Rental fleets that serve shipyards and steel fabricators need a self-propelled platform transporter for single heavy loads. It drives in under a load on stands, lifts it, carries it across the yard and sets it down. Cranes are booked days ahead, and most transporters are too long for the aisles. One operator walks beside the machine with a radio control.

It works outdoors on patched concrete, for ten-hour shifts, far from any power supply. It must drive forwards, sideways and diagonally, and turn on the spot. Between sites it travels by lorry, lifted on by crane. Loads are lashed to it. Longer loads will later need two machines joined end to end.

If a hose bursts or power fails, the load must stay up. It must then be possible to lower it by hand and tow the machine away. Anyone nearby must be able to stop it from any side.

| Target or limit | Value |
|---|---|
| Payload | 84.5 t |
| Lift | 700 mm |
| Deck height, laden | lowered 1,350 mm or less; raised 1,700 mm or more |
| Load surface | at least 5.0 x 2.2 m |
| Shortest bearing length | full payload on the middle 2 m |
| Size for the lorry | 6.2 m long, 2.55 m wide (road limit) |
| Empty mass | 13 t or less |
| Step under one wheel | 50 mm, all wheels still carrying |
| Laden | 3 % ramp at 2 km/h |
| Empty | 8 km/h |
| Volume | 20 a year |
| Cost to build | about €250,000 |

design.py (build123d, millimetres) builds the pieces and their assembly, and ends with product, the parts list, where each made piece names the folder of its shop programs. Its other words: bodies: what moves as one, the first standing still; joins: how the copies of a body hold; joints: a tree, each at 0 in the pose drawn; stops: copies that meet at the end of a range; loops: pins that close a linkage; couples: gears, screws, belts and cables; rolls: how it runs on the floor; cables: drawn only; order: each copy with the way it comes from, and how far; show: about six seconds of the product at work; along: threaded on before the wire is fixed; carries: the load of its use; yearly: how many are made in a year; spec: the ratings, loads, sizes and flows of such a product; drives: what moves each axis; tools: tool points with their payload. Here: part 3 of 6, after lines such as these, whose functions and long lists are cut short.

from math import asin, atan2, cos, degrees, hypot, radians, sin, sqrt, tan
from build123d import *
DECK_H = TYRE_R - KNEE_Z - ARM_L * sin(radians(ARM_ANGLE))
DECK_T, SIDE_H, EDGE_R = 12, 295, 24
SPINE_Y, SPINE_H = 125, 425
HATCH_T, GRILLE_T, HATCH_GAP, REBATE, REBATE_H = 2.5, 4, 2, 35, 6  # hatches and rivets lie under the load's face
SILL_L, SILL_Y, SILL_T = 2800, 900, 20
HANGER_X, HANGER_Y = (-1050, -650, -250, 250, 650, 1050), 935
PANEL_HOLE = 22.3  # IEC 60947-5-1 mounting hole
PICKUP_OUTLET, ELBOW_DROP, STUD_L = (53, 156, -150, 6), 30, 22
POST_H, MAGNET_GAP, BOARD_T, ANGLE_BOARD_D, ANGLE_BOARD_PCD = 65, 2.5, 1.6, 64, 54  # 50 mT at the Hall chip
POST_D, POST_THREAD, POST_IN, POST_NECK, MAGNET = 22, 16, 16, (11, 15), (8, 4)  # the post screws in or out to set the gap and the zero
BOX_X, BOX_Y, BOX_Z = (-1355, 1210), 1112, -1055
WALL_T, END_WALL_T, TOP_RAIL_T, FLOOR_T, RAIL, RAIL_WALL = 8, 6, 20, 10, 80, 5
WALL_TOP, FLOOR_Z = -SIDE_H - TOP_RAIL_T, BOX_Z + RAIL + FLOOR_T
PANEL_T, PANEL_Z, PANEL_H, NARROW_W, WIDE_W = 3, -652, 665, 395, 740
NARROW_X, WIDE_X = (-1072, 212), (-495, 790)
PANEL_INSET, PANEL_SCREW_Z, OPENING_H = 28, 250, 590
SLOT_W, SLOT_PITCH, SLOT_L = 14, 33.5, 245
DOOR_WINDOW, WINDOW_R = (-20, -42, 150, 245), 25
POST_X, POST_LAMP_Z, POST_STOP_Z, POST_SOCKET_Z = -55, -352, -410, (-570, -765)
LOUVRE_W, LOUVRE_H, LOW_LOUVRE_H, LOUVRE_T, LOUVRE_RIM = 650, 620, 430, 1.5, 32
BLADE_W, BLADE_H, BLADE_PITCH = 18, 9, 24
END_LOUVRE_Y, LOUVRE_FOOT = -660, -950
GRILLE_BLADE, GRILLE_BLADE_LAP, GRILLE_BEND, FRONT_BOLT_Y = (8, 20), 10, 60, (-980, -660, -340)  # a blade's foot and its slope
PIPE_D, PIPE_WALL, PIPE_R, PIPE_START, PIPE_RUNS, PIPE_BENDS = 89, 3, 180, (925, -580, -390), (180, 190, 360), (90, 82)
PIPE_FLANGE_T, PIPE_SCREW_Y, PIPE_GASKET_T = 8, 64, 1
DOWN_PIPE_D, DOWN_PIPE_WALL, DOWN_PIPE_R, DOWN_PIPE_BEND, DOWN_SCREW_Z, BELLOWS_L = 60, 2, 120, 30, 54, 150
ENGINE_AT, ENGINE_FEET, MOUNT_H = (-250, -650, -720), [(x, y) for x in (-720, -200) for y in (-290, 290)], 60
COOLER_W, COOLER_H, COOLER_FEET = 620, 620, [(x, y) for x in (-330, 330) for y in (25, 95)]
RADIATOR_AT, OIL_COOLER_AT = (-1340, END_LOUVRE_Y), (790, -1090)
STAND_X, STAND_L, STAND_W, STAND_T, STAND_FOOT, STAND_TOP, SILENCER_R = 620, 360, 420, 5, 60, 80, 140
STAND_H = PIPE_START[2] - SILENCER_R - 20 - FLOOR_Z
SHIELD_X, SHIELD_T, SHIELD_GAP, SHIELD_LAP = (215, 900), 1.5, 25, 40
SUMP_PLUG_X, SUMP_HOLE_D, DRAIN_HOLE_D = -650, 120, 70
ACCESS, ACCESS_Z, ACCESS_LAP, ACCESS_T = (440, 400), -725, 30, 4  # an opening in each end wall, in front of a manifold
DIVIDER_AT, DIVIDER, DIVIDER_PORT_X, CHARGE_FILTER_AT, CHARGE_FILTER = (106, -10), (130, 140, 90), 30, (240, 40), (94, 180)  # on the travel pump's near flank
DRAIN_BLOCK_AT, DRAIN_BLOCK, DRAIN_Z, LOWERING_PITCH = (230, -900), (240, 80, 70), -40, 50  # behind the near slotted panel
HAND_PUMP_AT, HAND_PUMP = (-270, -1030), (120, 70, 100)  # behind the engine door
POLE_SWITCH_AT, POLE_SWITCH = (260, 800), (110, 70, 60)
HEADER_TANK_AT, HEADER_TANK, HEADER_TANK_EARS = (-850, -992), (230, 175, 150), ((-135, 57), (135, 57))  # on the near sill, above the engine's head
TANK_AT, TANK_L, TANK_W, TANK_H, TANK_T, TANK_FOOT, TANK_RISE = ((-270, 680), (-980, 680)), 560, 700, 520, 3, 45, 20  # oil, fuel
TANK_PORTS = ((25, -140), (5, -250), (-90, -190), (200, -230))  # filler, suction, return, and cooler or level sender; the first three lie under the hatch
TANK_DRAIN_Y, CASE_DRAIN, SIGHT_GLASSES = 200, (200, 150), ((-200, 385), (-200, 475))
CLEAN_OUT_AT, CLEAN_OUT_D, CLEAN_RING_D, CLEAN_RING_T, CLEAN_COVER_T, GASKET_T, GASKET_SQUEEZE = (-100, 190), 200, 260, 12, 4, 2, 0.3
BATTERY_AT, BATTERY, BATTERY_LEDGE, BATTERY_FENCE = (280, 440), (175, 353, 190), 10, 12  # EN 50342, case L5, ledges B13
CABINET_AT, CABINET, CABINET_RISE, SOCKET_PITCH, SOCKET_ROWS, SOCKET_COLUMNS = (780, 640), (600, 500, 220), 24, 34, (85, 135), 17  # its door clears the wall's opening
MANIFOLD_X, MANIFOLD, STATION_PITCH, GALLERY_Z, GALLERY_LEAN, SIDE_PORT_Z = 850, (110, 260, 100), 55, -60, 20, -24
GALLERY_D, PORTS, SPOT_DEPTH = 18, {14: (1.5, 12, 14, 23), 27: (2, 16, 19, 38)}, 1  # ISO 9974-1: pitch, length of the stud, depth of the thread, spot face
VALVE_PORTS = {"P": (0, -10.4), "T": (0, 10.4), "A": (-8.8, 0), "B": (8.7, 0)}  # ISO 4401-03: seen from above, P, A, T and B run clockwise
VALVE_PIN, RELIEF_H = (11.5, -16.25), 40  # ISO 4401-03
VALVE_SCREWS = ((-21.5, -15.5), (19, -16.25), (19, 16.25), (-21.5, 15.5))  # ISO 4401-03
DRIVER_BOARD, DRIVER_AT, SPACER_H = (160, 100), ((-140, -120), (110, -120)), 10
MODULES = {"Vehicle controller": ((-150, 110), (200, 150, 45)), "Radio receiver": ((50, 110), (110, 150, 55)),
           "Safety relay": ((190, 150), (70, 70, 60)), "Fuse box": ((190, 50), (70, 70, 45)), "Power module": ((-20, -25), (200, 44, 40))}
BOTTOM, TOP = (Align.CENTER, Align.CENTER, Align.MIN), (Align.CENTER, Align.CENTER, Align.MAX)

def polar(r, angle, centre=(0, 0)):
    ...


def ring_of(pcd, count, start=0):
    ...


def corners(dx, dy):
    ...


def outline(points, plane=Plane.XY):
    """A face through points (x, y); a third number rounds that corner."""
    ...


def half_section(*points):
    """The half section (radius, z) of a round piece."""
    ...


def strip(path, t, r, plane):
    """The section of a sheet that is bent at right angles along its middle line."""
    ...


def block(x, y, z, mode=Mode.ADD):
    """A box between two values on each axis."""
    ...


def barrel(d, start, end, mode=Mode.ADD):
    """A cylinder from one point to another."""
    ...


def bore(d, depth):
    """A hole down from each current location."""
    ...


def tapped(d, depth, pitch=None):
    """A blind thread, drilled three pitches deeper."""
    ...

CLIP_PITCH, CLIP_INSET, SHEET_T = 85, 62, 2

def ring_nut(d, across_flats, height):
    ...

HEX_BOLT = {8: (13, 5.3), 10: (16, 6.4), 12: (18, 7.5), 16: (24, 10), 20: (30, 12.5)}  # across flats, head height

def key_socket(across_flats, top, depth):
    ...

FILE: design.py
def make_lock_nut(d):  # ISO 7040
    across_flats, hexagon, height = {6: (10, 5.2, 7), 16: (24, 14.8, 19.6)}[d]
    with BuildPart() as nut:
        add(ring_nut(d, across_flats, hexagon).moved(Pos(0, 0, hexagon)))
        Cylinder(0.47 * across_flats, height, align=BOTTOM)
        Hole(d / 2)
    return nut.part


def make_nut(d):  # ISO 4032
    with BuildPart() as nut:
        add(ring_nut(d, HEX_BOLT[d][0], 0.85 * d).moved(Pos(0, 0, 0.85 * d)))
    return nut.part


def make_post_nut():  # ISO 4035
    with BuildPart() as nut:
        add(ring_nut(POST_THREAD, HEX_BOLT[POST_THREAD][0], POST_THREAD / 2).moved(Pos(0, 0, POST_THREAD / 2)))
    return nut.part


def make_dowel(d, length):  # ISO 2338
    with BuildPart() as dowel:
        Cylinder(d / 2, length, align=BOTTOM)
        chamfer(dowel.edges().filter_by(GeomType.CIRCLE), 0.5)
    return dowel.part


def make_rivet():
    grip = HATCH_T + SHEET_T
    with BuildPart() as rivet:
        revolve(half_section((0, -grip - 2.4), (2, -grip - 1.9), (3.5, -grip), (2, -grip), (2, 0), (3.5, 0), (2, 1.9), (0, 2.4)), Axis.Z)
    return rivet.part


def make_grease_block():
    """Its nipple feeds the hose at its -x end"""
    with BuildPart() as head:
        Box(24, 16, 20, align=BOTTOM)
        Cylinder(4, 10, align=TOP)
        with Locations((0, 0, 20)):
            add(make_grease_nipple())
    return head.part


def make_grease_elbow():
    with BuildPart() as elbow:
        Box(13, 13, 20, align=BOTTOM)
        Cylinder(5, 8, align=TOP)
        barrel(8, (0, 0, 13), (-22, 0, 13))
    return elbow.part


def make_grease_nipple():  # DIN 71412 A, M10 x 1
    with BuildPart() as nipple:
        with BuildSketch():
            RegularPolygon(5.5, 6, major_radius=False)
        extrude(amount=3)
        revolve(half_section((0, -5.5), (5, -5.5), (5, 0), (3, 0), (3, 3), (2.45, 4.4), (2.45, 5.8), (3.25, 6.8), (3.25, 7.9), (1.6, 10.5), (0, 10.5)), Axis.Z)
    return nipple.part


# ---------------------------------------------------------------- Power housing: one weldment

BOX_L, BOX_MID, BOX_INNER = BOX_X[1] - BOX_X[0], sum(BOX_X) / 2, BOX_Y - WALL_T
PANELS = [(x, NARROW_W) for x in NARROW_X] + [(x, WIDE_W) for x in WIDE_X]
COOLER_PLACES = (Pos(*RADIATOR_AT, FLOOR_Z) * Rot(0, 0, -90), Pos(*OIL_COOLER_AT, FLOOR_Z))
STAND_FEET = corners(STAND_L / 2 - 40, STAND_W / 2 + STAND_FOOT / 2 + 5)
SADDLE_SCREWS = corners(STAND_L / 2 - 40, 160)
TANK_FEET = corners(TANK_L / 2 + TANK_T + TANK_FOOT / 2 + 3, TANK_W / 2 - 60)
CABINET_FEET = [(x, y) for x in (-CABINET[0] / 2 - 20, CABINET[0] / 2 + 20) for y in (40, 150)]
MANIFOLD_FEET = corners(44, STATION_PITCH)
BATTERY_SCREWS = corners(BATTERY[0] + 24, BATTERY[1] / 2 + 5)
DRAIN_BLOCK_FEET = corners(DRAIN_BLOCK[0] / 2 - 15, DRAIN_BLOCK[1] / 2 - 12)
HAND_PUMP_FEET, POLE_SWITCH_FEET = [[(side * (size[0] / 2 + 14), 0) for side in (1, -1)] for size in (HAND_PUMP, POLE_SWITCH)]
ACCESS_SCREWS = [(x, y) for x in (-(ACCESS[0] + ACCESS_LAP) / 2, (ACCESS[0] + ACCESS_LAP) / 2) for y in (-ACCESS[1] / 2, 0, ACCESS[1] / 2)]
MOUNT_SPOTS, MOUNT_STUD = [(ENGINE_AT[0] + x, ENGINE_AT[1] + y) for x, y in ENGINE_FEET], 45
FLOOR_THREADS = [  # M8
    *[tuple((at * Pos(*foot)).position)[:2] for at in COOLER_PLACES for foot in COOLER_FEET],
    *[(x0 + x, y0 + y) for (x0, y0), feet in (((STAND_X, PIPE_START[1]), STAND_FEET), *[(at, TANK_FEET) for at in TANK_AT], (CABINET_AT, CABINET_FEET), (BATTERY_AT, BATTERY_SCREWS),
                                              ((-MANIFOLD_X, 0), MANIFOLD_FEET), ((MANIFOLD_X, 0), MANIFOLD_FEET), (DRAIN_BLOCK_AT, DRAIN_BLOCK_FEET),
                                              (HAND_PUMP_AT, HAND_PUMP_FEET), (POLE_SWITCH_AT, POLE_SWITCH_FEET)) for x, y in feet],
]


def panel_screws(width):
    return corners(width / 2 - PANEL_INSET, PANEL_SCREW_Z)


def louvre_screws(height):
    return corners(LOUVRE_W / 2 - 14, height / 2 - 130) + corners(LOUVRE_W / 2 - 150, height / 2 - 14)


def make_side_wall():
    with BuildPart() as wall:
        with BuildSketch(Plane.XZ):
            with Locations((BOX_MID, (WALL_TOP + BOX_Z) / 2)):
                Rectangle(BOX_L, WALL_TOP - BOX_Z)
            for x, width in PANELS:
                with Locations((x, PANEL_Z)):
                    RectangleRounded(width - 3.5 * PANEL_INSET, OPENING_H + 20, 15, mode=Mode.SUBTRACT)
                    with Locations(*panel_screws(width)):
                        Circle(4, mode=Mode.SUBTRACT)
            with Locations(*[(POST_X, z) for z in (POST_LAMP_Z, POST_STOP_Z, *POST_SOCKET_Z)]):
                Circle(PANEL_HOLE / 2, mode=Mode.SUBTRACT)
        extrude(amount=WALL_T / 2, both=True)
    return wall.part


def end_wall(louvre_h, rear):
    with BuildPart() as wall:
        with BuildSketch(Plane.YZ):
            with Locations((0, (WALL_TOP + BOX_Z) / 2)):
                Rectangle(2 * BOX_INNER, WALL_TOP - BOX_Z)
            with Locations((0, WALL_TOP)):
                RectangleRounded(2 * SPINE_Y + 20, 2 * (SPINE_H + WALL_TOP + 10), 10, mode=Mode.SUBTRACT)
            with Locations((END_LOUVRE_Y, LOUVRE_FOOT + louvre_h / 2)):
                RectangleRounded(LOUVRE_W - 2 * LOUVRE_RIM + 6, louvre_h - 2 * LOUVRE_RIM + 6, 10, mode=Mode.SUBTRACT)
                with Locations(*louvre_screws(louvre_h)):
                    Circle(3, mode=Mode.SUBTRACT)
            with Locations((0, ACCESS_Z)):
                RectangleRounded(*ACCESS, 25, mode=Mode.SUBTRACT)
                with Locations(*ACCESS_SCREWS):
                    Circle(4, mode=Mode.SUBTRACT)
            if rear:
                with Locations((PIPE_START[1], WALL_TOP)):
                    SlotOverall(380, PIPE_D + 30, rotation=90, mode=Mode.SUBTRACT)
            else:
                with Locations(*[(y, BOX_Z + RAIL / 2) for y in FRONT_BOLT_Y]):
                    Circle(5.5, mode=Mode.SUBTRACT)
        extrude(amount=END_WALL_T / 2, both=True)
    return wall.part


def make_front_wall():
    return end_wall(LOUVRE_H, rear=False)


def make_rear_wall():
    return end_wall(LOW_LOUVRE_H, rear=True)


def make_top_rail():
    with BuildPart() as rail:
        block(BOX_X, (SILL_Y, BOX_Y), (WALL_TOP, -SIDE_H))
        with Locations(*[(x, HANGER_Y, -SIDE_H) for x in HANGER_X]):
            bore(16, TOP_RAIL_T)
    return rail.part


def box_tube(length):
    with BuildPart() as tube:
        with BuildSketch(Plane.YZ):
            RectangleRounded(RAIL, RAIL, 2 * RAIL_WALL)
            RectangleRounded(RAIL - 2 * RAIL_WALL, RAIL - 2 * RAIL_WALL, RAIL_WALL, mode=Mode.SUBTRACT)
        extrude(amount=length / 2, both=True)
        with Locations((0, 0, RAIL_WALL + 1 - RAIL / 2)):
            bore(8, RAIL_WALL + 1)  # vent and drain
    return tube.part


def make_base_rail():
    return box_tube(BOX_L - 2 * END_WALL_T)


def make_cross_member():
    """The first takes the front wall's bolts"""
    with BuildPart() as member:
        add(box_tube(2 * (BOX_INNER - RAIL)))
        with Locations(*[Plane((y, RAIL / 2, 0), z_dir=(0, 1, 0)) for y in FRONT_BOLT_Y]):
            bore(10, RAIL_WALL)
    return member.part


def floor_half(side):
    with BuildPart() as floor:
        block((BOX_X[0] + END_WALL_T, BOX_X[1] - END_WALL_T), (0, side * BOX_INNER), (FLOOR_Z - FLOOR_T, FLOOR_Z))
        drains = ((SUMP_HOLE_D, [(ENGINE_AT[0] + SUMP_PLUG_X, ENGINE_AT[1])]), (DRAIN_HOLE_D, [(x, y + TANK_DRAIN_Y) for x, y in TANK_AT]))  # under the plugs of sump and tanks
        for d, holes in ((8, FLOOR_THREADS), (17.5, MOUNT_SPOTS), *drains):
            for x, y in (hole for hole in holes if side * hole[1] > 0):
                with Locations((x, y, FLOOR_Z)):
                    bore(d, FLOOR_T)
    return floor.part


def make_engine_floor():
    return floor_half(-1)


def make_tank_floor():
    return floor_half(1)


# ---------------------------------------------------------------- Panels and louvres: y is up, z out of the housing

def panel(width, slots=(), window=None, louvre=False):
    """slots: (x0, x1, y) of each; window: (x, y, width, height)."""
    with BuildPart() as sheet:
        with BuildSketch():
            RectangleRounded(width, PANEL_H, 5)
            with Locations(*panel_screws(width)):
                Circle(4.5, mode=Mode.SUBTRACT)
            for x0, x1, y in slots:
                with Locations(((x0 + x1) / 2, y)):
                    SlotOverall(x1 - x0, SLOT_W, mode=Mode.SUBTRACT)
            if window:
                with Locations(window[:2]):
                    RectangleRounded(*window[2:], WINDOW_R, mode=Mode.SUBTRACT)
            if louvre:
                Rectangle(LOUVRE_W - 2 * LOUVRE_RIM + 6, LOUVRE_H - 2 * LOUVRE_RIM + 6, mode=Mode.SUBTRACT)
                with Locations(*louvre_screws(LOUVRE_H)):
                    Circle(3.5, mode=Mode.SUBTRACT)
        extrude(amount=PANEL_T)
    return sheet.part


def slot_rows(first, count):
    return [first + k * SLOT_PITCH for k in range(count)]


def make_slotted_panel():
    return panel(NARROW_W, [(-SLOT_L / 2, SLOT_L / 2, y) for y in slot_rows(-224, 16)])


def make_engine_door():
    window, reach = DOOR_WINDOW, WIDE_W / 2 - 48
    slots = []
    for y in slot_rows(-254, 17):
        gap = (window[0] - 112, window[0] + 112) if abs(y - window[1]) < window[3] / 2 + 15 else (-45, 45)
        slots += [(-reach, gap[0], y), (gap[1], reach, y)]
    return panel(WIDE_W, slots, window)


def make_louvre_panel():
    return panel(WIDE_W, louvre=True)


def make_plain_panel():
    return panel(NARROW_W)


def make_service_door():
    return panel(WIDE_W, window=(0, 120, 200, 170))


def make_access_cover():
    """A manifold's valves are reached and changed through the end wall"""
    with BuildPart() as cover:
        with BuildSketch():
            RectangleRounded(ACCESS[0] + 2 * ACCESS_LAP, ACCESS[1] + 2 * ACCESS_LAP, 15)
            with Locations(*ACCESS_SCREWS):
                Circle(4.5, mode=Mode.SUBTRACT)
        extrude(amount=ACCESS_T)
    return cover.part


def blade_rows(height):
    count = int((height - 2 * LOUVRE_RIM) // BLADE_PITCH)
    return [(k - (count - 1) / 2) * BLADE_PITCH for k in range(count)]


def louvre(height):
    length = LOUVRE_W - 2 * LOUVRE_RIM
    hood = Solid.make_wedge(length, BLADE_H, BLADE_W, BLADE_H, BLADE_W, length - BLADE_H, BLADE_W, Plane((-length / 2, BLADE_W / 2, 0), x_dir=(1, 0, 0), z_dir=(0, -1, 0)))
    with BuildPart() as grille:
        Box(LOUVRE_W, height, LOUVRE_T, align=BOTTOM)
        with Locations(*[(0, y, LOUVRE_T) for y in blade_rows(height)]):
            add(hood)
        with Locations(*[(0, y) for y in blade_rows(height)]):
            add(hood, mode=Mode.SUBTRACT)
        with Locations(*[(x, y, LOUVRE_T) for x, y in louvre_screws(height)]):
            bore(7, LOUVRE_T)
    return grille.part


def make_louvre():
    return louvre(LOUVRE_H)


def make_radiator_grille():
    """The frame for the blades; between them half of the radiator's face is open."""
    with BuildPart() as grille:
        with BuildSketch():
            Rectangle(LOUVRE_W, LOUVRE_H)
            RectangleRounded(LOUVRE_W - 2 * LOUVRE_RIM, LOUVRE_H - 2 * LOUVRE_RIM, PANEL_T, mode=Mode.SUBTRACT)
            with Locations(*louvre_screws(LOUVRE_H)):
                Circle(3.5, mode=Mode.SUBTRACT)
        extrude(amount=PANEL_T)
    return grille.part


def make_grille_blade():
    """The ends of its foot lie on the frame; it slopes down and out."""
    (foot, slope), t = GRILLE_BLADE, LOUVRE_T
    tip, heel = polar(slope, 180 - GRILLE_BEND), t * tan(radians(GRILLE_BEND / 2))
    with BuildPart() as blade:
        section = [(foot, 0), (0, 0, 2 * t), tip, polar(t, 90 - GRILLE_BEND, tip), (heel, t, t), (foot, t)]
        extrude(outline(section, Plane.YZ), LOUVRE_W / 2 - LOUVRE_RIM + GRILLE_BLADE_LAP, both=True)
    return blade.part


def make_low_louvre():
    return louvre(LOW_LOUVRE_H)


def make_knob_screw():
    with BuildPart() as knob:
        revolve(half_section((0, -16), (4, -16), (4, 0), (9, 0), (9, 10), (16, 14), (16, 24, 3), (0, 24)), Axis.Z)
        with Locations((0, 0, 24)), PolarLocations(18, 6):
            bore(10, 14)
    return knob.part


# ---------------------------------------------------------------- Engine, pumps, coolers and exhaust

PUMP_SCREW_Y, TRAVEL_PUMP_L, WORK_PUMP_SCREW_Y = 90.5, 340, 73  # SAE J744: C and B two-bolt flanges
TRAVEL_PUMP_W, DIVIDER_SCREWS = 140, corners(DIVIDER[0] / 2 - 14, DIVIDER[1] / 2 - 30)
PUMP_FLANK = Plane.XZ.offset(TRAVEL_PUMP_W / 2).location
FLANK_THREADS = [(27, 2, 18, CHARGE_FILTER_AT), *[(12, 1.75, 25, (DIVIDER_AT[0] + x, DIVIDER_AT[1] + y)) for x, y in DIVIDER_SCREWS]]  # diameter, pitch, depth, place
SILENCER_FROM, SILENCER_NECK, TURBO, TURBO_NECK = 230, 60, (-330, 215, 290), 125
TURBO_OUTLET = Vector(ENGINE_AT) + TURBO + (TURBO_NECK, 0, 0)
SILENCER_INLET = Vector(SILENCER_FROM - SILENCER_NECK, *PIPE_START[1:])
SILENCER_OUTLET_X = -PIPE_FLANGE_T - PIPE_GASKET_T  # from the tail pipe's start
DOWN_STEP = SILENCER_INLET - TURBO_OUTLET - (BELLOWS_L + PIPE_FLANGE_T + 2 * PIPE_GASKET_T, 0, 0)  # from the down pipe's start to its end
DOWN_SLANT = (hypot(DOWN_STEP.Y, DOWN_STEP.Z) - 2 * DOWN_PIPE_R * (1 - cos(radians(DOWN_PIPE_BEND)))) / sin(radians(DOWN_PIPE_BEND))
DOWN_RUN = (DOWN_STEP.X - 2 * DOWN_PIPE_R * sin(radians(DOWN_PIPE_BEND)) - DOWN_SLANT * cos(radians(DOWN_PIPE_BEND))) / 2
SHIELD_SCREWS = [(x, STAND_H - SHIELD_LAP + 20) for x in (40 - STAND_L / 2, STAND_L / 2 - 40)]


def make_engine():
    """Four cylinders in line; x along the crankshaft from the pump's face"""
    with BuildPart() as engine:
        block((-830, -120), (-165, 165), (-110, 300))  # crankcase
        block((-780, -260), (-135, 135), (-225, -110))  # sump
        block((-815, -150), (-125, 125), (300, 410))  # head
        block((-790, -175), (-90, 90), (410, 475))  # rocker cover
        fillet(engine.edges().filter_by(Axis.Z), 25)
        barrel(430, (-130, 0, 0), (-20, 0, 0))  # flywheel housing, SAE 4
        barrel(260, (-20, 0, 0), (0, 0, 0))
        barrel(127, (-20, 0, 0), (0, 0, 0), Mode.SUBTRACT)
        for side in (1, -1):
            barrel(16, (-30, side * PUMP_SCREW_Y, 0), (0, side * PUMP_SCREW_Y, 0), Mode.SUBTRACT)
            barrel(80, (-760, side * 150, 345), (-220, side * 150, 345))  # manifolds
        barrel(150, (TURBO[0] - 150, TURBO[1], TURBO[2]), TURBO)  # turbocharger
        outlet = Vector(TURBO) + (TURBO_NECK, 0, 0)
        barrel(DOWN_PIPE_D + 6, TURBO, outlet - (12, 0, 0))
        extrude(down_flange(outlet, 10), -12)
        barrel(30, (SUMP_PLUG_X, 0, -225), (SUMP_PLUG_X, 0, -235))  # drain plug
        barrel(32, (-818, 162, 340), (-750, 162, 340))  # coolant outlet
        barrel(140, (-830, 215, 130), (-650, 215, 130))  # alternator
        barrel(110, (-400, 205, -20), (-125, 205, -20))  # starter
        barrel(190, (-800, -215, 255), (-420, -215, 255))  # air cleaner
        barrel(100, (-560, -200, -60), (-560, -200, 110))  # oil filter
        for z, d in ((0, 170), (200, 130)):
            barrel(d, (-865, 0, z), (-825, 0, z))  # belt pulleys
        for x, y in ENGINE_FEET:
            foot = FLOOR_Z + MOUNT_H - ENGINE_AT[2]
            block((x - 55, x + 55), (y * 0.5, y * 1.17), (foot, foot + 20))
            block((x - 55, x + 55), (y * 0.5, y * 0.62), (foot, -60))
            with Locations((x, y, foot + 20)):
                bore(17.5, 20)
        barrel(12, (-265, -160, -40), (-265, -330, 30), Mode.SUBTRACT)
    return engine.part


def make_dipstick():
    with BuildPart() as stick:
        Cylinder(6, 215, align=BOTTOM)
        with Locations(Pos(0, 0, 235) * Rot(0, 90, 90)):
            Torus(24, 5)
    return stick.part

def make_engine_mount():
    with BuildPart() as mount:
        revolve(half_section((0, -MOUNT_STUD), (8, -MOUNT_STUD), (8, 0), (50, 0), (50, 5), (45, MOUNT_H / 2, 60), (50, MOUNT_H - 5), (50, MOUNT_H), (0, MOUNT_H)), Axis.Z)
        with Locations((0, 0, MOUNT_H)):
            bore(16, 24)
    return mount.part


def pump(pilot_d, screw_y, hole_d, length, width, height):
    """An axial-piston pump along x from its flange."""
    with BuildPart() as case:
        block((20, length), (-width / 2, width / 2), (-height / 2, height / 2))
        fillet(case.edges().filter_by(Axis.X), 30)
        with BuildSketch(Plane.YZ):
            SlotCenterToCenter(2 * screw_y, 40)
            Circle(pilot_d / 2 + 12)
            with Locations((-screw_y, 0), (screw_y, 0)):
                Circle(hole_d / 2, mode=Mode.SUBTRACT)
        extrude(amount=20)
        barrel(pilot_d - 0.05, (-12, 0, 0), (0, 0, 0))
        block((60, length - 60), (-35, 35), (height / 2, height / 2 + 45))  # controller and its solenoids
    return case.part


def make_travel_pump():
    with BuildPart() as case:
        add(pump(127, PUMP_SCREW_Y, 17.5, TRAVEL_PUMP_L - 30, TRAVEL_PUMP_W, 240))
        for d, _, depth, spot in FLANK_THREADS:
            with Locations(PUMP_FLANK * Pos(*spot)):
                bore(d, depth)
        with BuildSketch(Plane.YZ.offset(TRAVEL_PUMP_L)):
            SlotCenterToCenter(2 * WORK_PUMP_SCREW_Y, 32, rotation=90)
            Circle(64)
            Circle(50.8, mode=Mode.SUBTRACT)
            with Locations((0, -WORK_PUMP_SCREW_Y), (0, WORK_PUMP_SCREW_Y)):
                Circle(6, mode=Mode.SUBTRACT)
        extrude(amount=-30)
    return case.part


def make_flow_divider():
    """Flanged on the travel pump's A and B ports; each driven bogie has its pair of outlets, one above and one below"""
    width, height, depth = DIVIDER
    with BuildPart() as divider:
        Box(width, height, depth, align=BOTTOM)
        for x in (-DIVIDER_PORT_X, DIVIDER_PORT_X):
            barrel(34, (x, -height / 2 - STUD_L, depth / 2), (x, height / 2 + STUD_L, depth / 2))
        barrel(40, (0, 25, depth), (0, 25, depth + 70))  # the bypass's solenoid
        barrel(28, (0, -25, depth), (0, -25, depth + 25))  # the cock that joins A and B for towing
        with Locations(*[(x, y, depth) for x, y in DIVIDER_SCREWS]):
            bore(13.5, depth)
    return divider.part


def make_charge_filter():
    """Its head screws into the travel pump, behind the charge pump, and its can spins off toward the panel"""
    d, length = CHARGE_FILTER
    with BuildPart() as can:
        revolve(half_section((0, -16), (13.5, -16), (13.5, 0), (30, 0), (30, 25), (d / 2, 25), (d / 2, length, 12), (0, length)), Axis.Z)
    return can.part


def make_work_pump():
    return pump(101.6, WORK_PUMP_SCREW_Y, 13.5, 230, 112, 170)


def make_cooler():
    """A finned core between two header tanks, with the fan's shroud toward +y"""
    with BuildPart() as cooler:
        block((-COOLER_W / 2, COOLER_W / 2), (0, 120), (0, COOLER_H))
        with Locations((0, 4, COOLER_H / 2)), GridLocations(20, 0, 28, 1):
            Box(10, 8, COOLER_H - 140, mode=Mode.SUBTRACT)
        block((-COOLER_W / 2 - 40, COOLER_W / 2 + 40), (0, 120), (0, 8))
        barrel(520, (0, 120, COOLER_H / 2), (0, 200, COOLER_H / 2))
        barrel(508, (0, 120, COOLER_H / 2), (0, 200, COOLER_H / 2), Mode.SUBTRACT)
        barrel(110, (0, 120, COOLER_H / 2), (0, 145, COOLER_H / 2))
        with Locations(*[(x, y, 8) for x, y in COOLER_FEET]):
            bore(9, 8)
    return cooler.part


def make_fan():
    with BuildPart() as fan:
        Cylinder(75, 50, align=BOTTOM)
        with Locations((0, 0, 25)), PolarLocations(155, 7):
            Box(170, 80, 4, rotation=(25, 0, 0))
    return fan.part


def exhaust_flange(middle, hole_d, d=PIPE_D, wall=PIPE_WALL, screws=(PIPE_SCREW_Y, 0)):
    with BuildSketch(Plane(middle, x_dir=(0, 1, 0), z_dir=(1, 0, 0))) as flange:
        SlotCenterPoint((0, 0), screws, 44)
        Circle(d / 2 + 12)
        Circle(d / 2 - wall, mode=Mode.SUBTRACT)
        with Locations(screws, -Vector(screws)):
            Circle(hole_d / 2, mode=Mode.SUBTRACT)
    return flange.sketch


def down_flange(middle, hole_d):
    return exhaust_flange(middle, hole_d, DOWN_PIPE_D, DOWN_PIPE_WALL, (0, DOWN_SCREW_Z))


def make_down_pipe_flange():
    with BuildPart() as flange:
        extrude(down_flange((0, 0, 0), 11), -PIPE_FLANGE_T)
    return flange.part


def make_bellows():
    """Lets the engine move on its rubber mounts; x from the turbocharger's outlet"""
    r, inner = DOWN_PIPE_D / 2, DOWN_PIPE_D / 2 - DOWN_PIPE_WALL
    folds = [corner for x in range(40, BELLOWS_L - 20, 12) for corner in ((x, r), (x, r + 8, 2.5), (x + 6, r + 8, 2.5), (x + 6, r))]
    with BuildPart() as bellows:
        revolve(outline([(0, inner), (0, r), *folds, (BELLOWS_L, r), (BELLOWS_L, inner)]), Axis.X)
        extrude(down_flange((0, 0, 0), 11), PIPE_FLANGE_T)
    return bellows.part


def make_pipe_flange():
    with BuildPart() as flange:
        extrude(exhaust_flange((0, 0, 0), 11), -PIPE_FLANGE_T)
    return flange.part


def make_pipe_gasket():
    with BuildPart() as gasket:
        extrude(exhaust_flange((0, 0, 0), 11), PIPE_GASKET_T)
    return gasket.part


def make_down_pipe_gasket():
    with BuildPart() as gasket:
        extrude(down_flange((0, 0, 0), 11), PIPE_GASKET_T)
    return gasket.part


def make_silencer():
    """With catalyst and particle filter; x from the tail pipe's start"""
    length, foot, inlet = PIPE_START[0] - SILENCER_FROM, -SILENCER_R - 20, SILENCER_INLET.X - PIPE_START[0]
    with BuildPart() as can:
        revolve(outline([(inlet + 12, 0), (inlet + 12, 38), (-length, 38), (-length + 30, SILENCER_R, 20), (-70, SILENCER_R, 20), (-40, PIPE_D / 2),
                         (SILENCER_OUTLET_X - 12, PIPE_D / 2), (SILENCER_OUTLET_X - 12, PIPE_D / 2 - PIPE_WALL), (-40, PIPE_D / 2 - PIPE_WALL), (-40, 0)]), Axis.X)
        extrude(exhaust_flange((SILENCER_OUTLET_X, 0, 0), 10), -12)
        extrude(down_flange((inlet, 0, 0), 10), 12)
        for x, y in SADDLE_SCREWS:
            x += STAND_X - PIPE_START[0]
            barrel(2 * SILENCER_R + 6, (x - 20, 0, 0), (x + 20, 0, 0))
            block((x - 20, x + 20), (0, y * 0.6), (foot, -SILENCER_R / 2))
            block((x - 20, x + 20), (0, y * 1.12), (foot, foot + 6))
            with Locations((x, y, foot + 6)):
                bore(9, 6)
    return can.part


def make_silencer_stand():
    """One of two Z brackets under the silencer's saddles"""
    y, t = STAND_W / 2, STAND_T
    with BuildPart() as stand:
        extrude(strip([(y - STAND_TOP, STAND_H - t / 2), (y, STAND_H - t / 2), (y, t / 2), (y + STAND_FOOT, t / 2)], t, 6, Plane.YZ), STAND_L / 2, both=True)
        with Locations(*[(x, y, t) for x, y in STAND_FEET]):
            bore(9, t)
        with Locations(*[(x, y, STAND_H) for x, y in SADDLE_SCREWS]):
            bore(9, t)
        for x, z in SHIELD_SCREWS:
            barrel(6, (x, y - t, z), (x, y + t, z), Mode.SUBTRACT)
    return stand.part


def make_heat_shield():
    """A hood over the silencer, screwed to its stands; it keeps heat from the hoses above, and oil from the can"""
    y, foot, top = (STAND_W + STAND_T + SHIELD_T) / 2, STAND_H - SHIELD_LAP, PIPE_START[2] + SILENCER_R + SHIELD_GAP - FLOOR_Z
    with BuildPart() as shield:
        extrude(strip([(-y, foot), (-y, top), (y, top), (y, foot)], SHIELD_T, 2, Plane.YZ.offset(SHIELD_X[0] - STAND_X)), SHIELD_X[1] - SHIELD_X[0], dir=(1, 0, 0))
        for x, z in SHIELD_SCREWS:
            barrel(7, (x, -STAND_W, z), (x, STAND_W, z), Mode.SUBTRACT)
    return shield.part


def pipe_line(start=0, short=0):
    """The tail pipe's centre line: back, down, and out to the side."""
    x, z, lean = PIPE_RUNS[0] + PIPE_R, -PIPE_R - PIPE_RUNS[1], radians(PIPE_BENDS[1])
    with BuildLine() as line:
        first = Line((start, 0, 0), (PIPE_RUNS[0], 0, 0))
        TangentArc(first @ 1, (x, 0, -PIPE_R), tangent=(1, 0, 0))
        Line((x, 0, -PIPE_R), (x, 0, z))
        bend = TangentArc((x, 0, z), (x, -PIPE_R * (1 - cos(lean)), z - PIPE_R * sin(lean)), tangent=(0, 0, -1))
        Line(bend @ 1, bend @ 1 + (bend % 1) * (PIPE_RUNS[2] - short))
    return line.wire()


def hose_along(path, d, wall):
    with BuildPart() as tube:
        with BuildSketch(Plane(path @ 0, z_dir=path % 0)):
            Circle(d / 2)
            Circle(d / 2 - wall, mode=Mode.SUBTRACT)
        sweep(path=path)
    return tube.part


def make_tail_pipe():
    return hose_along(pipe_line(), PIPE_D, PIPE_WALL)


def make_lagging():
    return hose_along(pipe_line(60, 90), PIPE_D + 12, 6)


def down_line(start=0, short=0):
    """The down pipe's centre line: two like bends step it toward +y."""
    way, turn = Vector(polar(1, DOWN_PIPE_BEND)), radians(DOWN_PIPE_BEND)
    chord = Vector(sin(turn), 1 - cos(turn)) * DOWN_PIPE_R
    with BuildLine() as line:
        first = Line((start, 0), (DOWN_RUN, 0))
        bend = TangentArc(first @ 1, first @ 1 + chord, tangent=(1, 0))
        slant = Line(bend @ 1, bend @ 1 + way * DOWN_SLANT)
        bend = TangentArc(slant @ 1, slant @ 1 + chord, tangent=way)
        Line(bend @ 1, bend @ 1 + (DOWN_RUN - short, 0))
    return line.wire()


def make_down_pipe():
    return hose_along(down_line(), DOWN_PIPE_D, DOWN_PIPE_WALL)


def make_down_pipe_lagging():
    return hose_along(down_line(10, 35), DOWN_PIPE_D + 12, 6)


def make_expansion_tank():
    length, width, height = HEADER_TANK
    with BuildPart() as tank:
        Box(length, width, height, align=BOTTOM)
        fillet(tank.edges().filter_by(Axis.Z) + tank.edges().group_by(Axis.Z)[-1], 15)
        with BuildSketch():
            SlotCenterPoint((0, HEADER_TANK_EARS[1][1]), HEADER_TANK_EARS[1], 28)
            with Locations(*HEADER_TANK_EARS):
                Circle(4.5, mode=Mode.SUBTRACT)
        extrude(amount=6)
        with Locations((0, width / 2 - 42, height)):
            Cylinder(27, 25, align=BOTTOM)  # pressure cap
    return tank.part


# ---------------------------------------------------------------- Tanks, valves and controls

TANK_TOP = TANK_RISE + TANK_H
TANK_BOSS_D, TANK_BOSS_H, TANK_THREAD, TAIL_Z, TAIL_Y = 85, 26, 60, 45, -55  # the tails of the tanks' fittings lie level, toward the spine
TANK_RELIEF = (4, 8)  # where the bosses' thread runs out
PORT_BOSS_D, PORT_BOSS_H, FILTER_CAN = 45, 18, (130, 230)
WALL_PORTS = [Plane(at, z_dir=way).location for at, way in (((0, TANK_DRAIN_Y, TANK_RISE), (0, 0, -1)), ((CASE_DRAIN[0], -TANK_W / 2, CASE_DRAIN[1]), (0, -1, 0)),
                                                             *[((x, TANK_W / 2, z), (0, 1, 0)) for x, z in SIGHT_GLASSES])]  # drain, case drain, low and high sight glass
CLEAN_OUT, CLEAN_SCREWS = Plane((CLEAN_OUT_AT[0], TANK_W / 2, CLEAN_OUT_AT[1]), z_dir=(0, 1, 0)).location, ring_of((CLEAN_OUT_D + CLEAN_RING_D) / 2, 8)
ADAPTOR_L, GROUP_VALVE_L, POLES, POLE_H, POLE_CLAMP_H = 22, 70, ((50, -140), (50, 140)), 18, 30
SWITCH_STUDS = ((38, -15), (-38, -15), (-5, -15))  # from the battery, to the starter, and through a fuse to the cabinet
STATIONS = [(k - 1.5) * STATION_PITCH for k in range(4)]
GALLERY_X = -GALLERY_Z * tan(radians(GALLERY_LEAN))
DRIVER_HOLES = corners(DRIVER_BOARD[0] / 2 - 5, DRIVER_BOARD[1] / 2 - 5)
CABINET_SOCKETS, SOCKET_H = [((k - (SOCKET_COLUMNS - 1) / 2) * SOCKET_PITCH, z) for z in SOCKET_ROWS for k in range(SOCKET_COLUMNS)], 18
PLATE_SCREWS, PLATE_STANDS, PLATE_T = corners(CABINET[0] / 2 - 40, CABINET[1] / 2 - 40), 20, 5


def make_tank_shell():
    y, z = (TANK_W - TANK_T) / 2, TANK_RISE + TANK_T / 2
    with BuildPart() as shell:
        extrude(strip([(-y, TANK_TOP), (-y, z), (y, z), (y, TANK_TOP)], TANK_T, 4, Plane.YZ), TANK_L / 2, both=True)
        with Locations(*WALL_PORTS):
            bore(30, TANK_T)
        with Locations(CLEAN_OUT):
            bore(CLEAN_OUT_D, TANK_T)
    return shell.part


def clean_out_disc(t, hole_d, opening):
    with BuildPart() as disc:
        with BuildSketch():
            Circle(CLEAN_RING_D / 2)
            if opening:
                Circle(CLEAN_OUT_D / 2, mode=Mode.SUBTRACT)
            with Locations(*CLEAN_SCREWS):
                Circle(hole_d / 2, mode=Mode.SUBTRACT)
        extrude(amount=t)
    return disc.part


def make_cleaning_ring():
    """The tank's wall shuts its threads."""
    return clean_out_disc(CLEAN_RING_T, 8, opening=True)


def make_cleaning_gasket():
    return clean_out_disc(GASKET_T, 9, opening=True)


def make_cleaning_cover():
    return clean_out_disc(CLEAN_COVER_T, 9, opening=False)


def make_port_boss():
    """Its turned face takes an ISO 9974 seal."""
    with BuildPart() as boss:
        Cylinder(PORT_BOSS_D / 2, PORT_BOSS_H, align=BOTTOM)
        chamfer(boss.edges().sort_by(Axis.Z)[-1], 1)
        Hole(27 / 2)
    return boss.part


def make_sight_glass():
    with BuildPart() as glass:
        with BuildSketch():
            RegularPolygon(16, 6, major_radius=False)
        extrude(amount=9)
        Cylinder(27 / 2, 12, align=TOP)
        with Locations((0, 0, 9)):
            bore(22, 2)
    return glass.part


def make_tank_end():
    x = (TANK_L + TANK_T) / 2
    with BuildPart() as end:
        extrude(strip([(x, TANK_TOP), (x, TANK_T / 2), (x + TANK_FOOT, TANK_T / 2)], TANK_T, 4, Plane.XZ), TANK_W / 2 + 6, both=True)
        with Locations(*[(x, y, TANK_T) for x, y in TANK_FEET if x > 0]):
            bore(9, TANK_T)
    return end.part


def make_tank_lid():
    with BuildPart() as lid:
        with BuildSketch(Plane.XY.offset(TANK_TOP)):
            RectangleRounded(TANK_L + 18, TANK_W + 18, 5)
            with Locations(*TANK_PORTS):
                Circle(TANK_THREAD / 2 + 3, mode=Mode.SUBTRACT)
        extrude(amount=TANK_T)
    return lid.part


def make_tank_boss():
    r, thread, (low, high) = TANK_BOSS_D / 2, TANK_THREAD / 2, TANK_RELIEF
    with BuildPart() as boss:
        revolve(half_section((thread - 1.5, 0), (r, 0), (r, TANK_BOSS_H - 1), (r - 1, TANK_BOSS_H), (thread, TANK_BOSS_H), (thread, high), (thread + 0.5, high), (thread + 0.5, low), (thread - 1.5, low)), Axis.Z)
    return boss.part


def make_filler_cap():
    with BuildPart() as cap:
        revolve(half_section((0, -16), (TANK_THREAD / 2, -16), (TANK_THREAD / 2, 0), (40, 0), (40, 45, 8), (0, 45)), Axis.Z)
    return cap.part


def tank_fitting(head_d, pipe_d, depth, bore_d):
    """Screws into a tank's boss: a pipe that dips into the tank, and a swivelling head with a hose tail."""
    with BuildPart() as fitting:
        revolve(half_section((0, -depth), (pipe_d / 2, -depth), (pipe_d / 2, -16), (TANK_THREAD / 2, -16), (TANK_THREAD / 2, 0), (head_d / 2, 0), (head_d / 2, TAIL_Z + bore_d / 2 + 8, 6),
                             (0, TAIL_Z + bore_d / 2 + 8)), Axis.Z)
        barrel(bore_d + 4, (0, 0, TAIL_Z), (0, TAIL_Y, TAIL_Z))
        barrel(bore_d, (0, 0, -depth), (0, 0, TAIL_Z + bore_d / 2 + 1), Mode.SUBTRACT)
        barrel(bore_d - 1, (0, 0, TAIL_Z), (0, TAIL_Y, TAIL_Z), Mode.SUBTRACT)
    return fitting.part


def make_suction_pipe():
    return tank_fitting(72, 54, TANK_H - 40, 50)


def make_return_filter():
    """Its spin-on can stands above the tank."""
    with BuildPart() as fitting:
        add(tank_fitting(84, 36, TANK_H - 160, 28))
        with Locations((0, 0, TAIL_Z + 22)):
            Cylinder(FILTER_CAN[0] / 2, FILTER_CAN[1], align=BOTTOM)
        fillet(fitting.edges().sort_by(Axis.Z)[-1], 15)
    return fitting.part


def make_cooler_pipe():
    return tank_fitting(72, 28, TANK_H - 160, 22)


def make_level_sender():
    with BuildPart() as sender:
        revolve(half_section((0, 20 - TANK_H), (15, 20 - TANK_H), (15, -16), (TANK_THREAD / 2, -16), (TANK_THREAD / 2, 0), (36, 0), (36, 14), (10, 14), (10, 30), (0, 30)), Axis.Z)
    return sender.part


def make_fuel_pipe():
    return tank_fitting(68, 12, TANK_H, 8)


def valve_lines(station):
    """The inner valves steer, through A and B. The outer ones lift through A, which is drilled right through to a port for the cross line."""
    return (-1, "A"), (1, "B" if abs(station) < STATION_PITCH else "A")


def hydraulic_port(d):
    """ISO 9974-1: a thread under the spot face that the stud's soft ring seals on."""
    pitch, _, depth, spot = PORTS[d]
    bore(spot, SPOT_DEPTH)
    tapped(d, SPOT_DEPTH + depth, pitch)


def make_manifold():
    """Two lift and two steering valves on common pressure and tank galleries; its top face lies on z = 0."""
    width, length, height = MANIFOLD
    with BuildPart() as bar:
        Box(width, length, height, align=TOP)
        for side, port in ((1, "P"), (-1, "T")):
            barrel(GALLERY_D, (side * GALLERY_X, -length / 2, GALLERY_Z), (side * GALLERY_X, length / 2, GALLERY_Z), Mode.SUBTRACT)
            for end in (1, -1):
                with Locations(Plane((side * GALLERY_X, end * length / 2, GALLERY_Z), z_dir=(0, end, 0))):
                    hydraulic_port(27)
            for y in (station + VALVE_PORTS[port][1] for station in STATIONS):
                barrel(7, (-side * GALLERY_X / 20, y, -GALLERY_Z / 20), (side * GALLERY_X, y, GALLERY_Z), Mode.SUBTRACT)
        for y in STATIONS:
            for side, port in valve_lines(y):
                with Locations((VALVE_PORTS[port][0], y, 0)):
                    bore(7, 4 - SIDE_PORT_Z)
                with Locations(Plane((side * width / 2, y, SIDE_PORT_Z), z_dir=(side, 0, 0))):
                    bore(7, width / 2 - side * VALVE_PORTS[port][0])
                    hydraulic_port(14)
            with Locations((VALVE_PIN[0], y + VALVE_PIN[1], 0)):
                bore(4, 4)  # for the valve's locating pin
            with Locations(*[(x, y + dy, 0) for x, dy in VALVE_SCREWS]):
                tapped(5, 11)
        with Locations(*MANIFOLD_FEET):
            bore(9, height)
    return bar.part


def make_valve():
    with BuildPart() as valve:
        Box(68, 46, 42, align=BOTTOM)
        block((-12, 12), (-23, 23), (42, 50))
        barrel(44, (-105, 0, 26), (-34, 0, 26))  # solenoids and their plugs
        barrel(44, (34, 0, 26), (105, 0, 26))
        for x in (-80, 80):
            block((x - 14, x + 14), (-14, 14), (44, 78))
        with Locations(*[(x, y, 42) for x, y in VALVE_SCREWS]):
            bore(5.5, 42)
    return valve.part


def make_relief_plate():
    """Lies under a lift valve, and lets the cylinder's oil go to the tank above 450 bar: twice the laden pressure, so the load can't push a corner down."""
    with BuildPart() as plate:
        Box(68, 46, RELIEF_H, align=BOTTOM)
        barrel(26, (-34, 0, RELIEF_H / 2), (-90, 0, RELIEF_H / 2))  # cartridge
        with Locations(*[(x, y, RELIEF_H) for x, y in VALVE_SCREWS]):
            bore(5.5, RELIEF_H)
    return plate.part


def make_adaptor(d):
    """ISO 9974-2 stud end to 24 degree cone."""
    with BuildPart() as adaptor:
        with BuildSketch():
            RegularPolygon(d / 2 + 2.5, 6, major_radius=False)
        extrude(amount=9)
        barrel(d, (0, 0, -PORTS[d][1]), (0, 0, ADAPTOR_L))
        Hole({14: 3, 27: 7.5}[d])
    return adaptor.part


DRAIN_PORTS = [  # thread, bore and length of the drilling, mouth, way out
    *[(27, GALLERY_D, DRAIN_BLOCK[0] / 2 + 3, (side * DRAIN_BLOCK[0] / 2, 0, DRAIN_Z), (side, 0, 0)) for side in (-1, 1)],
    *[(27, 14, -DRAIN_Z - 2, (side * LOWERING_PITCH, 0, 0), (0, 0, 1)) for side in (-1, 1)],
    (14, 7, DRAIN_BLOCK[1] / 2 - 2, (0, -DRAIN_BLOCK[1] / 2, DRAIN_Z), (0, -1, 0)),
    *[(14, 7, DRAIN_BLOCK[1] / 2 - 2, ((k - 1.5) * LOWERING_PITCH, DRAIN_BLOCK[1] / 2, DRAIN_Z), (0, 1, 0)) for k in range(4)]]


def make_drain_block():
    """Its gallery leads the travel pump's case oil to the cooler, and takes in both driven bogies' drains, the hand pump's suction and four lowering valves; its top face lies on z = 0."""
    with BuildPart() as bar:
        Box(*DRAIN_BLOCK, align=TOP)
        for d, way_d, depth, mouth, out in DRAIN_PORTS:
            with Locations(Plane(mouth, z_dir=out)):
                bore(way_d, depth)
                hydraulic_port(d)
        with Locations(*DRAIN_BLOCK_FEET):
            bore(9, DRAIN_BLOCK[2])
    return bar.part


def footed_box(size, feet):
    """A unit's case, with an ear for each of its two screws."""
    Box(*size, align=BOTTOM)
    with BuildSketch() as ears:
        SlotCenterPoint((0, 0), feet[0], 26)
        with Locations(*feet):
            Circle(4.5, mode=Mode.SUBTRACT)
    extrude(ears.sketch, 6)


def make_hand_pump():
    """Lies in the brake line. With its cock turned, it opens the wheel brakes of a dead machine."""
    with BuildPart() as case:
        footed_box(HAND_PUMP, HAND_PUMP_FEET)
        barrel(36, (-25, 0, HAND_PUMP[2]), (-25, 0, HAND_PUMP[2] + 50))
        barrel(16, (-25, 0, HAND_PUMP[2] + 50), (-25, 0, HAND_PUMP[2] + 350))  # its lever
        barrel(26, (30, 0, HAND_PUMP[2]), (30, 0, HAND_PUMP[2] + 22))  # its cock
    return case.part


def make_stop_valve():
    """As a group valve, open, it joins a manifold's two cylinders into one support: the rear one is locked open and the front one shut, so the deck stands on three points.
    As a lowering valve it lets one cylinder down by hand."""
    with BuildPart() as valve:
        add(make_adaptor(14))
        block((-13, 13), (-13, 13), (14, GROUP_VALVE_L - 14))
        barrel(14, (0, 0, 14), (0, 0, GROUP_VALVE_L))
        barrel(22, (13, 0, GROUP_VALVE_L / 2), (27, 0, GROUP_VALVE_L / 2))  # lockable knob
        Hole(3)
    return valve.part


def make_port_plug():
    with BuildPart() as plug:
        Cylinder(16, 5, align=BOTTOM)
        Cylinder(13.5, PORTS[27][1], align=TOP)
        key_socket(12, 5, 11)
    return plug.part


def make_battery():
    width, length, height = BATTERY
    with BuildPart() as battery:
        Box(width, length, BATTERY_LEDGE, align=BOTTOM)
        Box(width, length - 2 * BATTERY_LEDGE, height, align=BOTTOM)
        fillet(battery.edges().filter_by(Axis.Z), 4)
        with Locations(*[(x, y, height) for x, y in POLES]):
            Cone(9.5, 8.5, POLE_H, align=BOTTOM)  # EN 50342 taper poles
    return battery.part


def make_pole_fuse():
    """Squeezes the plus pole; its fuses lie toward -x."""
    with BuildPart() as clamp:
        block((-74, 16), (-20, 20), (1, POLE_CLAMP_H))
        fillet(clamp.edges().filter_by(Axis.Z), 6)
        Cone(9.5, 8.5, POLE_H, align=BOTTOM, mode=Mode.SUBTRACT)
    return clamp.part


def make_pole_switch():
    """Lies in the plus lead; the battery's stud is toward +x."""
    with BuildPart() as switch:
        footed_box(POLE_SWITCH, POLE_SWITCH_FEET)
        with Locations(*[(x, y, POLE_SWITCH[2]) for x, y in SWITCH_STUDS]):
            Cylinder(9, POLE_H, align=BOTTOM)
        barrel(38, (0, POLE_SWITCH[1] / 2, 35), (0, POLE_SWITCH[1] / 2 + 22, 35))  # its knob
    return switch.part


def make_battery_bar():
    with BuildPart() as bar:
        with BuildSketch():
            x, y = BATTERY_SCREWS[-1]
            with Locations((0, y)):
                RectangleRounded(2 * x + 30, 28, 5)
            with Locations((-x, y), (x, y)):
                Circle(4.5, mode=Mode.SUBTRACT)
        extrude(amount=WALL_T)
    return bar.part


def make_battery_fence():
    width, length = 2 * BATTERY[0] + 0.4, BATTERY[1] + 0.4
    with BuildPart() as fence:
        with BuildSketch():
            RectangleRounded(width + 2 * BATTERY_FENCE, length + 2 * BATTERY_FENCE, BATTERY_FENCE)
            RectangleRounded(width, length, 4, mode=Mode.SUBTRACT)
        extrude(amount=WALL_T)
    return fence.part


def make_cabinet():
    """Lies on its back: y is up, z toward its door."""
    width, height, depth = CABINET
    with BuildPart() as case:
        Box(width, height, depth - 15, align=BOTTOM)
        with Locations((0, 0, 2)):
            Box(width - 4, height - 4, depth, align=BOTTOM, mode=Mode.SUBTRACT)
        with Locations(*PLATE_SCREWS):
            Cylinder(9, PLATE_STANDS, align=BOTTOM)
        with Locations(*[(x, y, PLATE_STANDS) for x, y in PLATE_SCREWS]):
            bore(8, 16)
        foot = -height / 2 - CABINET_RISE
        for side in (1, -1):  # an L rail under each side
            block((side * (width / 2 - 4), side * width / 2), (foot, -height / 2), (10, depth - 35))
            block((side * width / 2, side * (width / 2 + 40)), (foot, foot + 4), (10, depth - 35))
        for x, z in CABINET_FEET:
            barrel(9, (x, foot, z), (x, foot + 4, z), Mode.SUBTRACT)
        with Locations(*[Plane((x, height / 2, z), z_dir=(0, 1, 0)) for x, z in CABINET_SOCKETS]):
            Cylinder(13, 2 * SOCKET_H)  # keyed bulkhead sockets
    return case.part


def make_cabinet_door():
    with BuildPart() as door:
        Box(CABINET[0], CABINET[1], 15, align=BOTTOM)
        Box(CABINET[0] - 4, CABINET[1] - 4, 13, align=BOTTOM, mode=Mode.SUBTRACT)
        with Locations((250, 0, 15)):
            Cylinder(14, 4, align=BOTTOM)
    return door.part


def module_screws(name):
    (x, y), size = MODULES[name]
    return [(x, y + side * (size[1] / 2 + 7)) for side in (1, -1)]


def make_mounting_plate():
    with BuildPart() as plate:
        with BuildSketch():
            RectangleRounded(CABINET[0] - 40, CABINET[1] - 40, 5)
            with Locations(*PLATE_SCREWS):
                Circle(4.5, mode=Mode.SUBTRACT)
            with Locations(*[hole for name in MODULES for hole in module_screws(name)]):
                Circle(2.5, mode=Mode.SUBTRACT)
            with Locations(*[(x0 + x, y0 + y) for x0, y0 in DRIVER_AT for x, y in DRIVER_HOLES]):
                Circle(1.5, mode=Mode.SUBTRACT)
        extrude(amount=PLATE_T)
    return plate.part


def make_module(name):
    width, height, depth = MODULES[name][1]
    with BuildPart() as case:
        Box(width, height, depth, align=BOTTOM)
        fillet(case.edges().group_by(Axis.Z)[-1], 4)
        Box(30, height + 28, 4, align=BOTTOM)
        with Locations((0, height / 2 + 7, 4), (0, -height / 2 - 7, 4)):
            bore(5.5, 4)
        with Locations((0, 0, depth)):
            Box(width / 2, 24, 12, align=BOTTOM)  # keyed socket
    return case.part


def make_driver_board():
    with BuildPart() as board:
        Box(*DRIVER_BOARD, BOARD_T, align=BOTTOM)
        with Locations(*DRIVER_HOLES):
            Hole(1.6)
    return board.part


def make_spacer():
    with BuildPart() as spacer:
        Cylinder(3, SPACER_H, align=BOTTOM)
        Hole(1.6)
    return spacer.part


# ---------------------------------------------------------------- Where each copy lies, what it moves with, and when it goes in

PLACES, BODIES, JOINS, JOINTS, LOOPS, STOPS, COUPLES, DRIVES, WHEELS = {}, {"frame": []}, [], [], [], [], [], [], []
UP, DOWN, FORE, AFT, LEFT, RIGHT = (0, 0, 1), (0, 0, -1), (-1, 0, 0), (1, 0, 0), (0, 1, 0), (0, -1, 0)
DECK = Pos(0, 0, DECK_H)
ENDS = (DECK * Rot(0, 0, 180), DECK)  # the frame's pieces are drawn on its +x half
SIDES = (1, -1)
POST_FITTINGS = {side: list(zip(("Marker lamp", "Stop button", *names), (POST_LAMP_Z, POST_STOP_Z, *POST_SOCKET_Z)))
                 for side, names in ((1, ("Antenna", "Main switch")), (-1, ("Socket", "Socket")))}
MANIFOLDS = [end * Pos(MANIFOLD_X, 0, FLOOR_Z + MANIFOLD[2]) * Rot(0, 0, 180) for end in ENDS]
CABINET_BACK = DECK * Plane((*CABINET_AT, FLOOR_Z + CABINET_RISE + CABINET[1] / 2), x_dir=FORE, z_dir=LEFT).location


def point(at, *p):
    return [round(c, 4) for c in (at * Pos(*p)).position]


def way(at, v):
    return [round(c, 6) for c in (at * Pos(*v)).position - at.position]


def facing(at, p, z, x=None):
    return at * Plane(p, x_dir=x, z_dir=z).location


def put(name, at, body):
    PLACES.setdefault(name, []).append(at)
    BODIES.setdefault(body, []).append(f"{name}-{len(PLACES[name])}")
    return BODIES[body][-1]


class Bench:
    """A stage of assembly. Its pieces move with body, unless they name another; directions count in frame."""

    def __init__(self, body="frame", frame=DECK):
        self.body, self.frame, self.steps = body, frame, []

    def fit(self, name, at, come_from=None, travel=60, joins=(), body=None, **words):
        """One piece, which comes along its own z unless told otherwise; joins: (other copy, kind)."""
        copy = put(name, at, body or self.body)
        straight = {} if "path" in words else {"from": way(self.frame, come_from) if come_from else way(at, UP), "travel": travel}
        self.steps.append({"put": [copy], **straight, **words})
        JOINS.extend([copy, other, kind] for other, kind in joins)
        return copy

    def weld(self, name, at, come_from, *others, travel=60):
        return self.fit(name, at, come_from, travel, [(other, "weld") for other in others])

    def several(self, name, places, travel=60, body=None, back=False, then=()):
        """Like pieces, side by side, that come along their own z; then: the rest of their way out."""
        copies, sign = [put(name, at, body or self.body) for at in places], -1 if back else 1
        moves = {"path": [way(places[0], (0, 0, sign * travel)), *map(list, then)]} if then else {"from": way(places[0], (0, 0, sign)), "travel": travel}
        self.steps.append({"put": list(copies), **moves})
        return copies

    def screws(self, name, at, spots, z=0, body=None, then=()):
        return self.several(name, [at * Pos(x, y, z) for x, y in spots], int(name.rpartition("x")[2]) + 3, body, then=then)

    def unit(self, parts, come_from, travel):
        """The parts of a bought unit: (name, place, body)."""
        copies = [put(*part) for part in parts]
        self.steps.append({"put": copies, "from": way(self.frame, come_from), "travel": travel})
        return copies

    def take(self, name, bench, come_from=UP, travel=60, path=None):
        """What was built aside."""
        moves = {"path": path} if path else {"from": way(self.frame, come_from), "travel": travel}
        self.steps += [{"group": name, "steps": bench.steps}, {"put": ["@" + name], **moves}]

    def through_panel(self, name, at, thickness, nut="Panel nut", inward=50, then=()):
        copy = self.fit(name, at)
        self.several(nut, [at * Pos(0, 0, -thickness)], inward, back=True, then=then)
        return copy


def joint(name, kind, on, moves, at, axis, **words):
    JOINTS.append({"name": name, "type": kind, "on": on, "moves": moves, "at": point(at, 0, 0, 0), "axis": way(at, axis), **words})


def splice(line, name, end_name, at, come_from, *others):
    """A middle plate and its two ends are butt-welded aside, where both faces can be reached. at: the places of the middle, the front end and the rear end."""
    bench = Bench()
    middle = bench.fit(name, at[0])
    ends = [bench.weld(end_name, place, outboard, middle) for place, outboard in zip(at[1:], (FORE, AFT))]
    line.take(middle.lower(), bench, come_from, 60)
    JOINS.extend([own, other, "weld"] for plates in others for own, other in zip((*ends, middle), plates))
    return (*ends, middle)
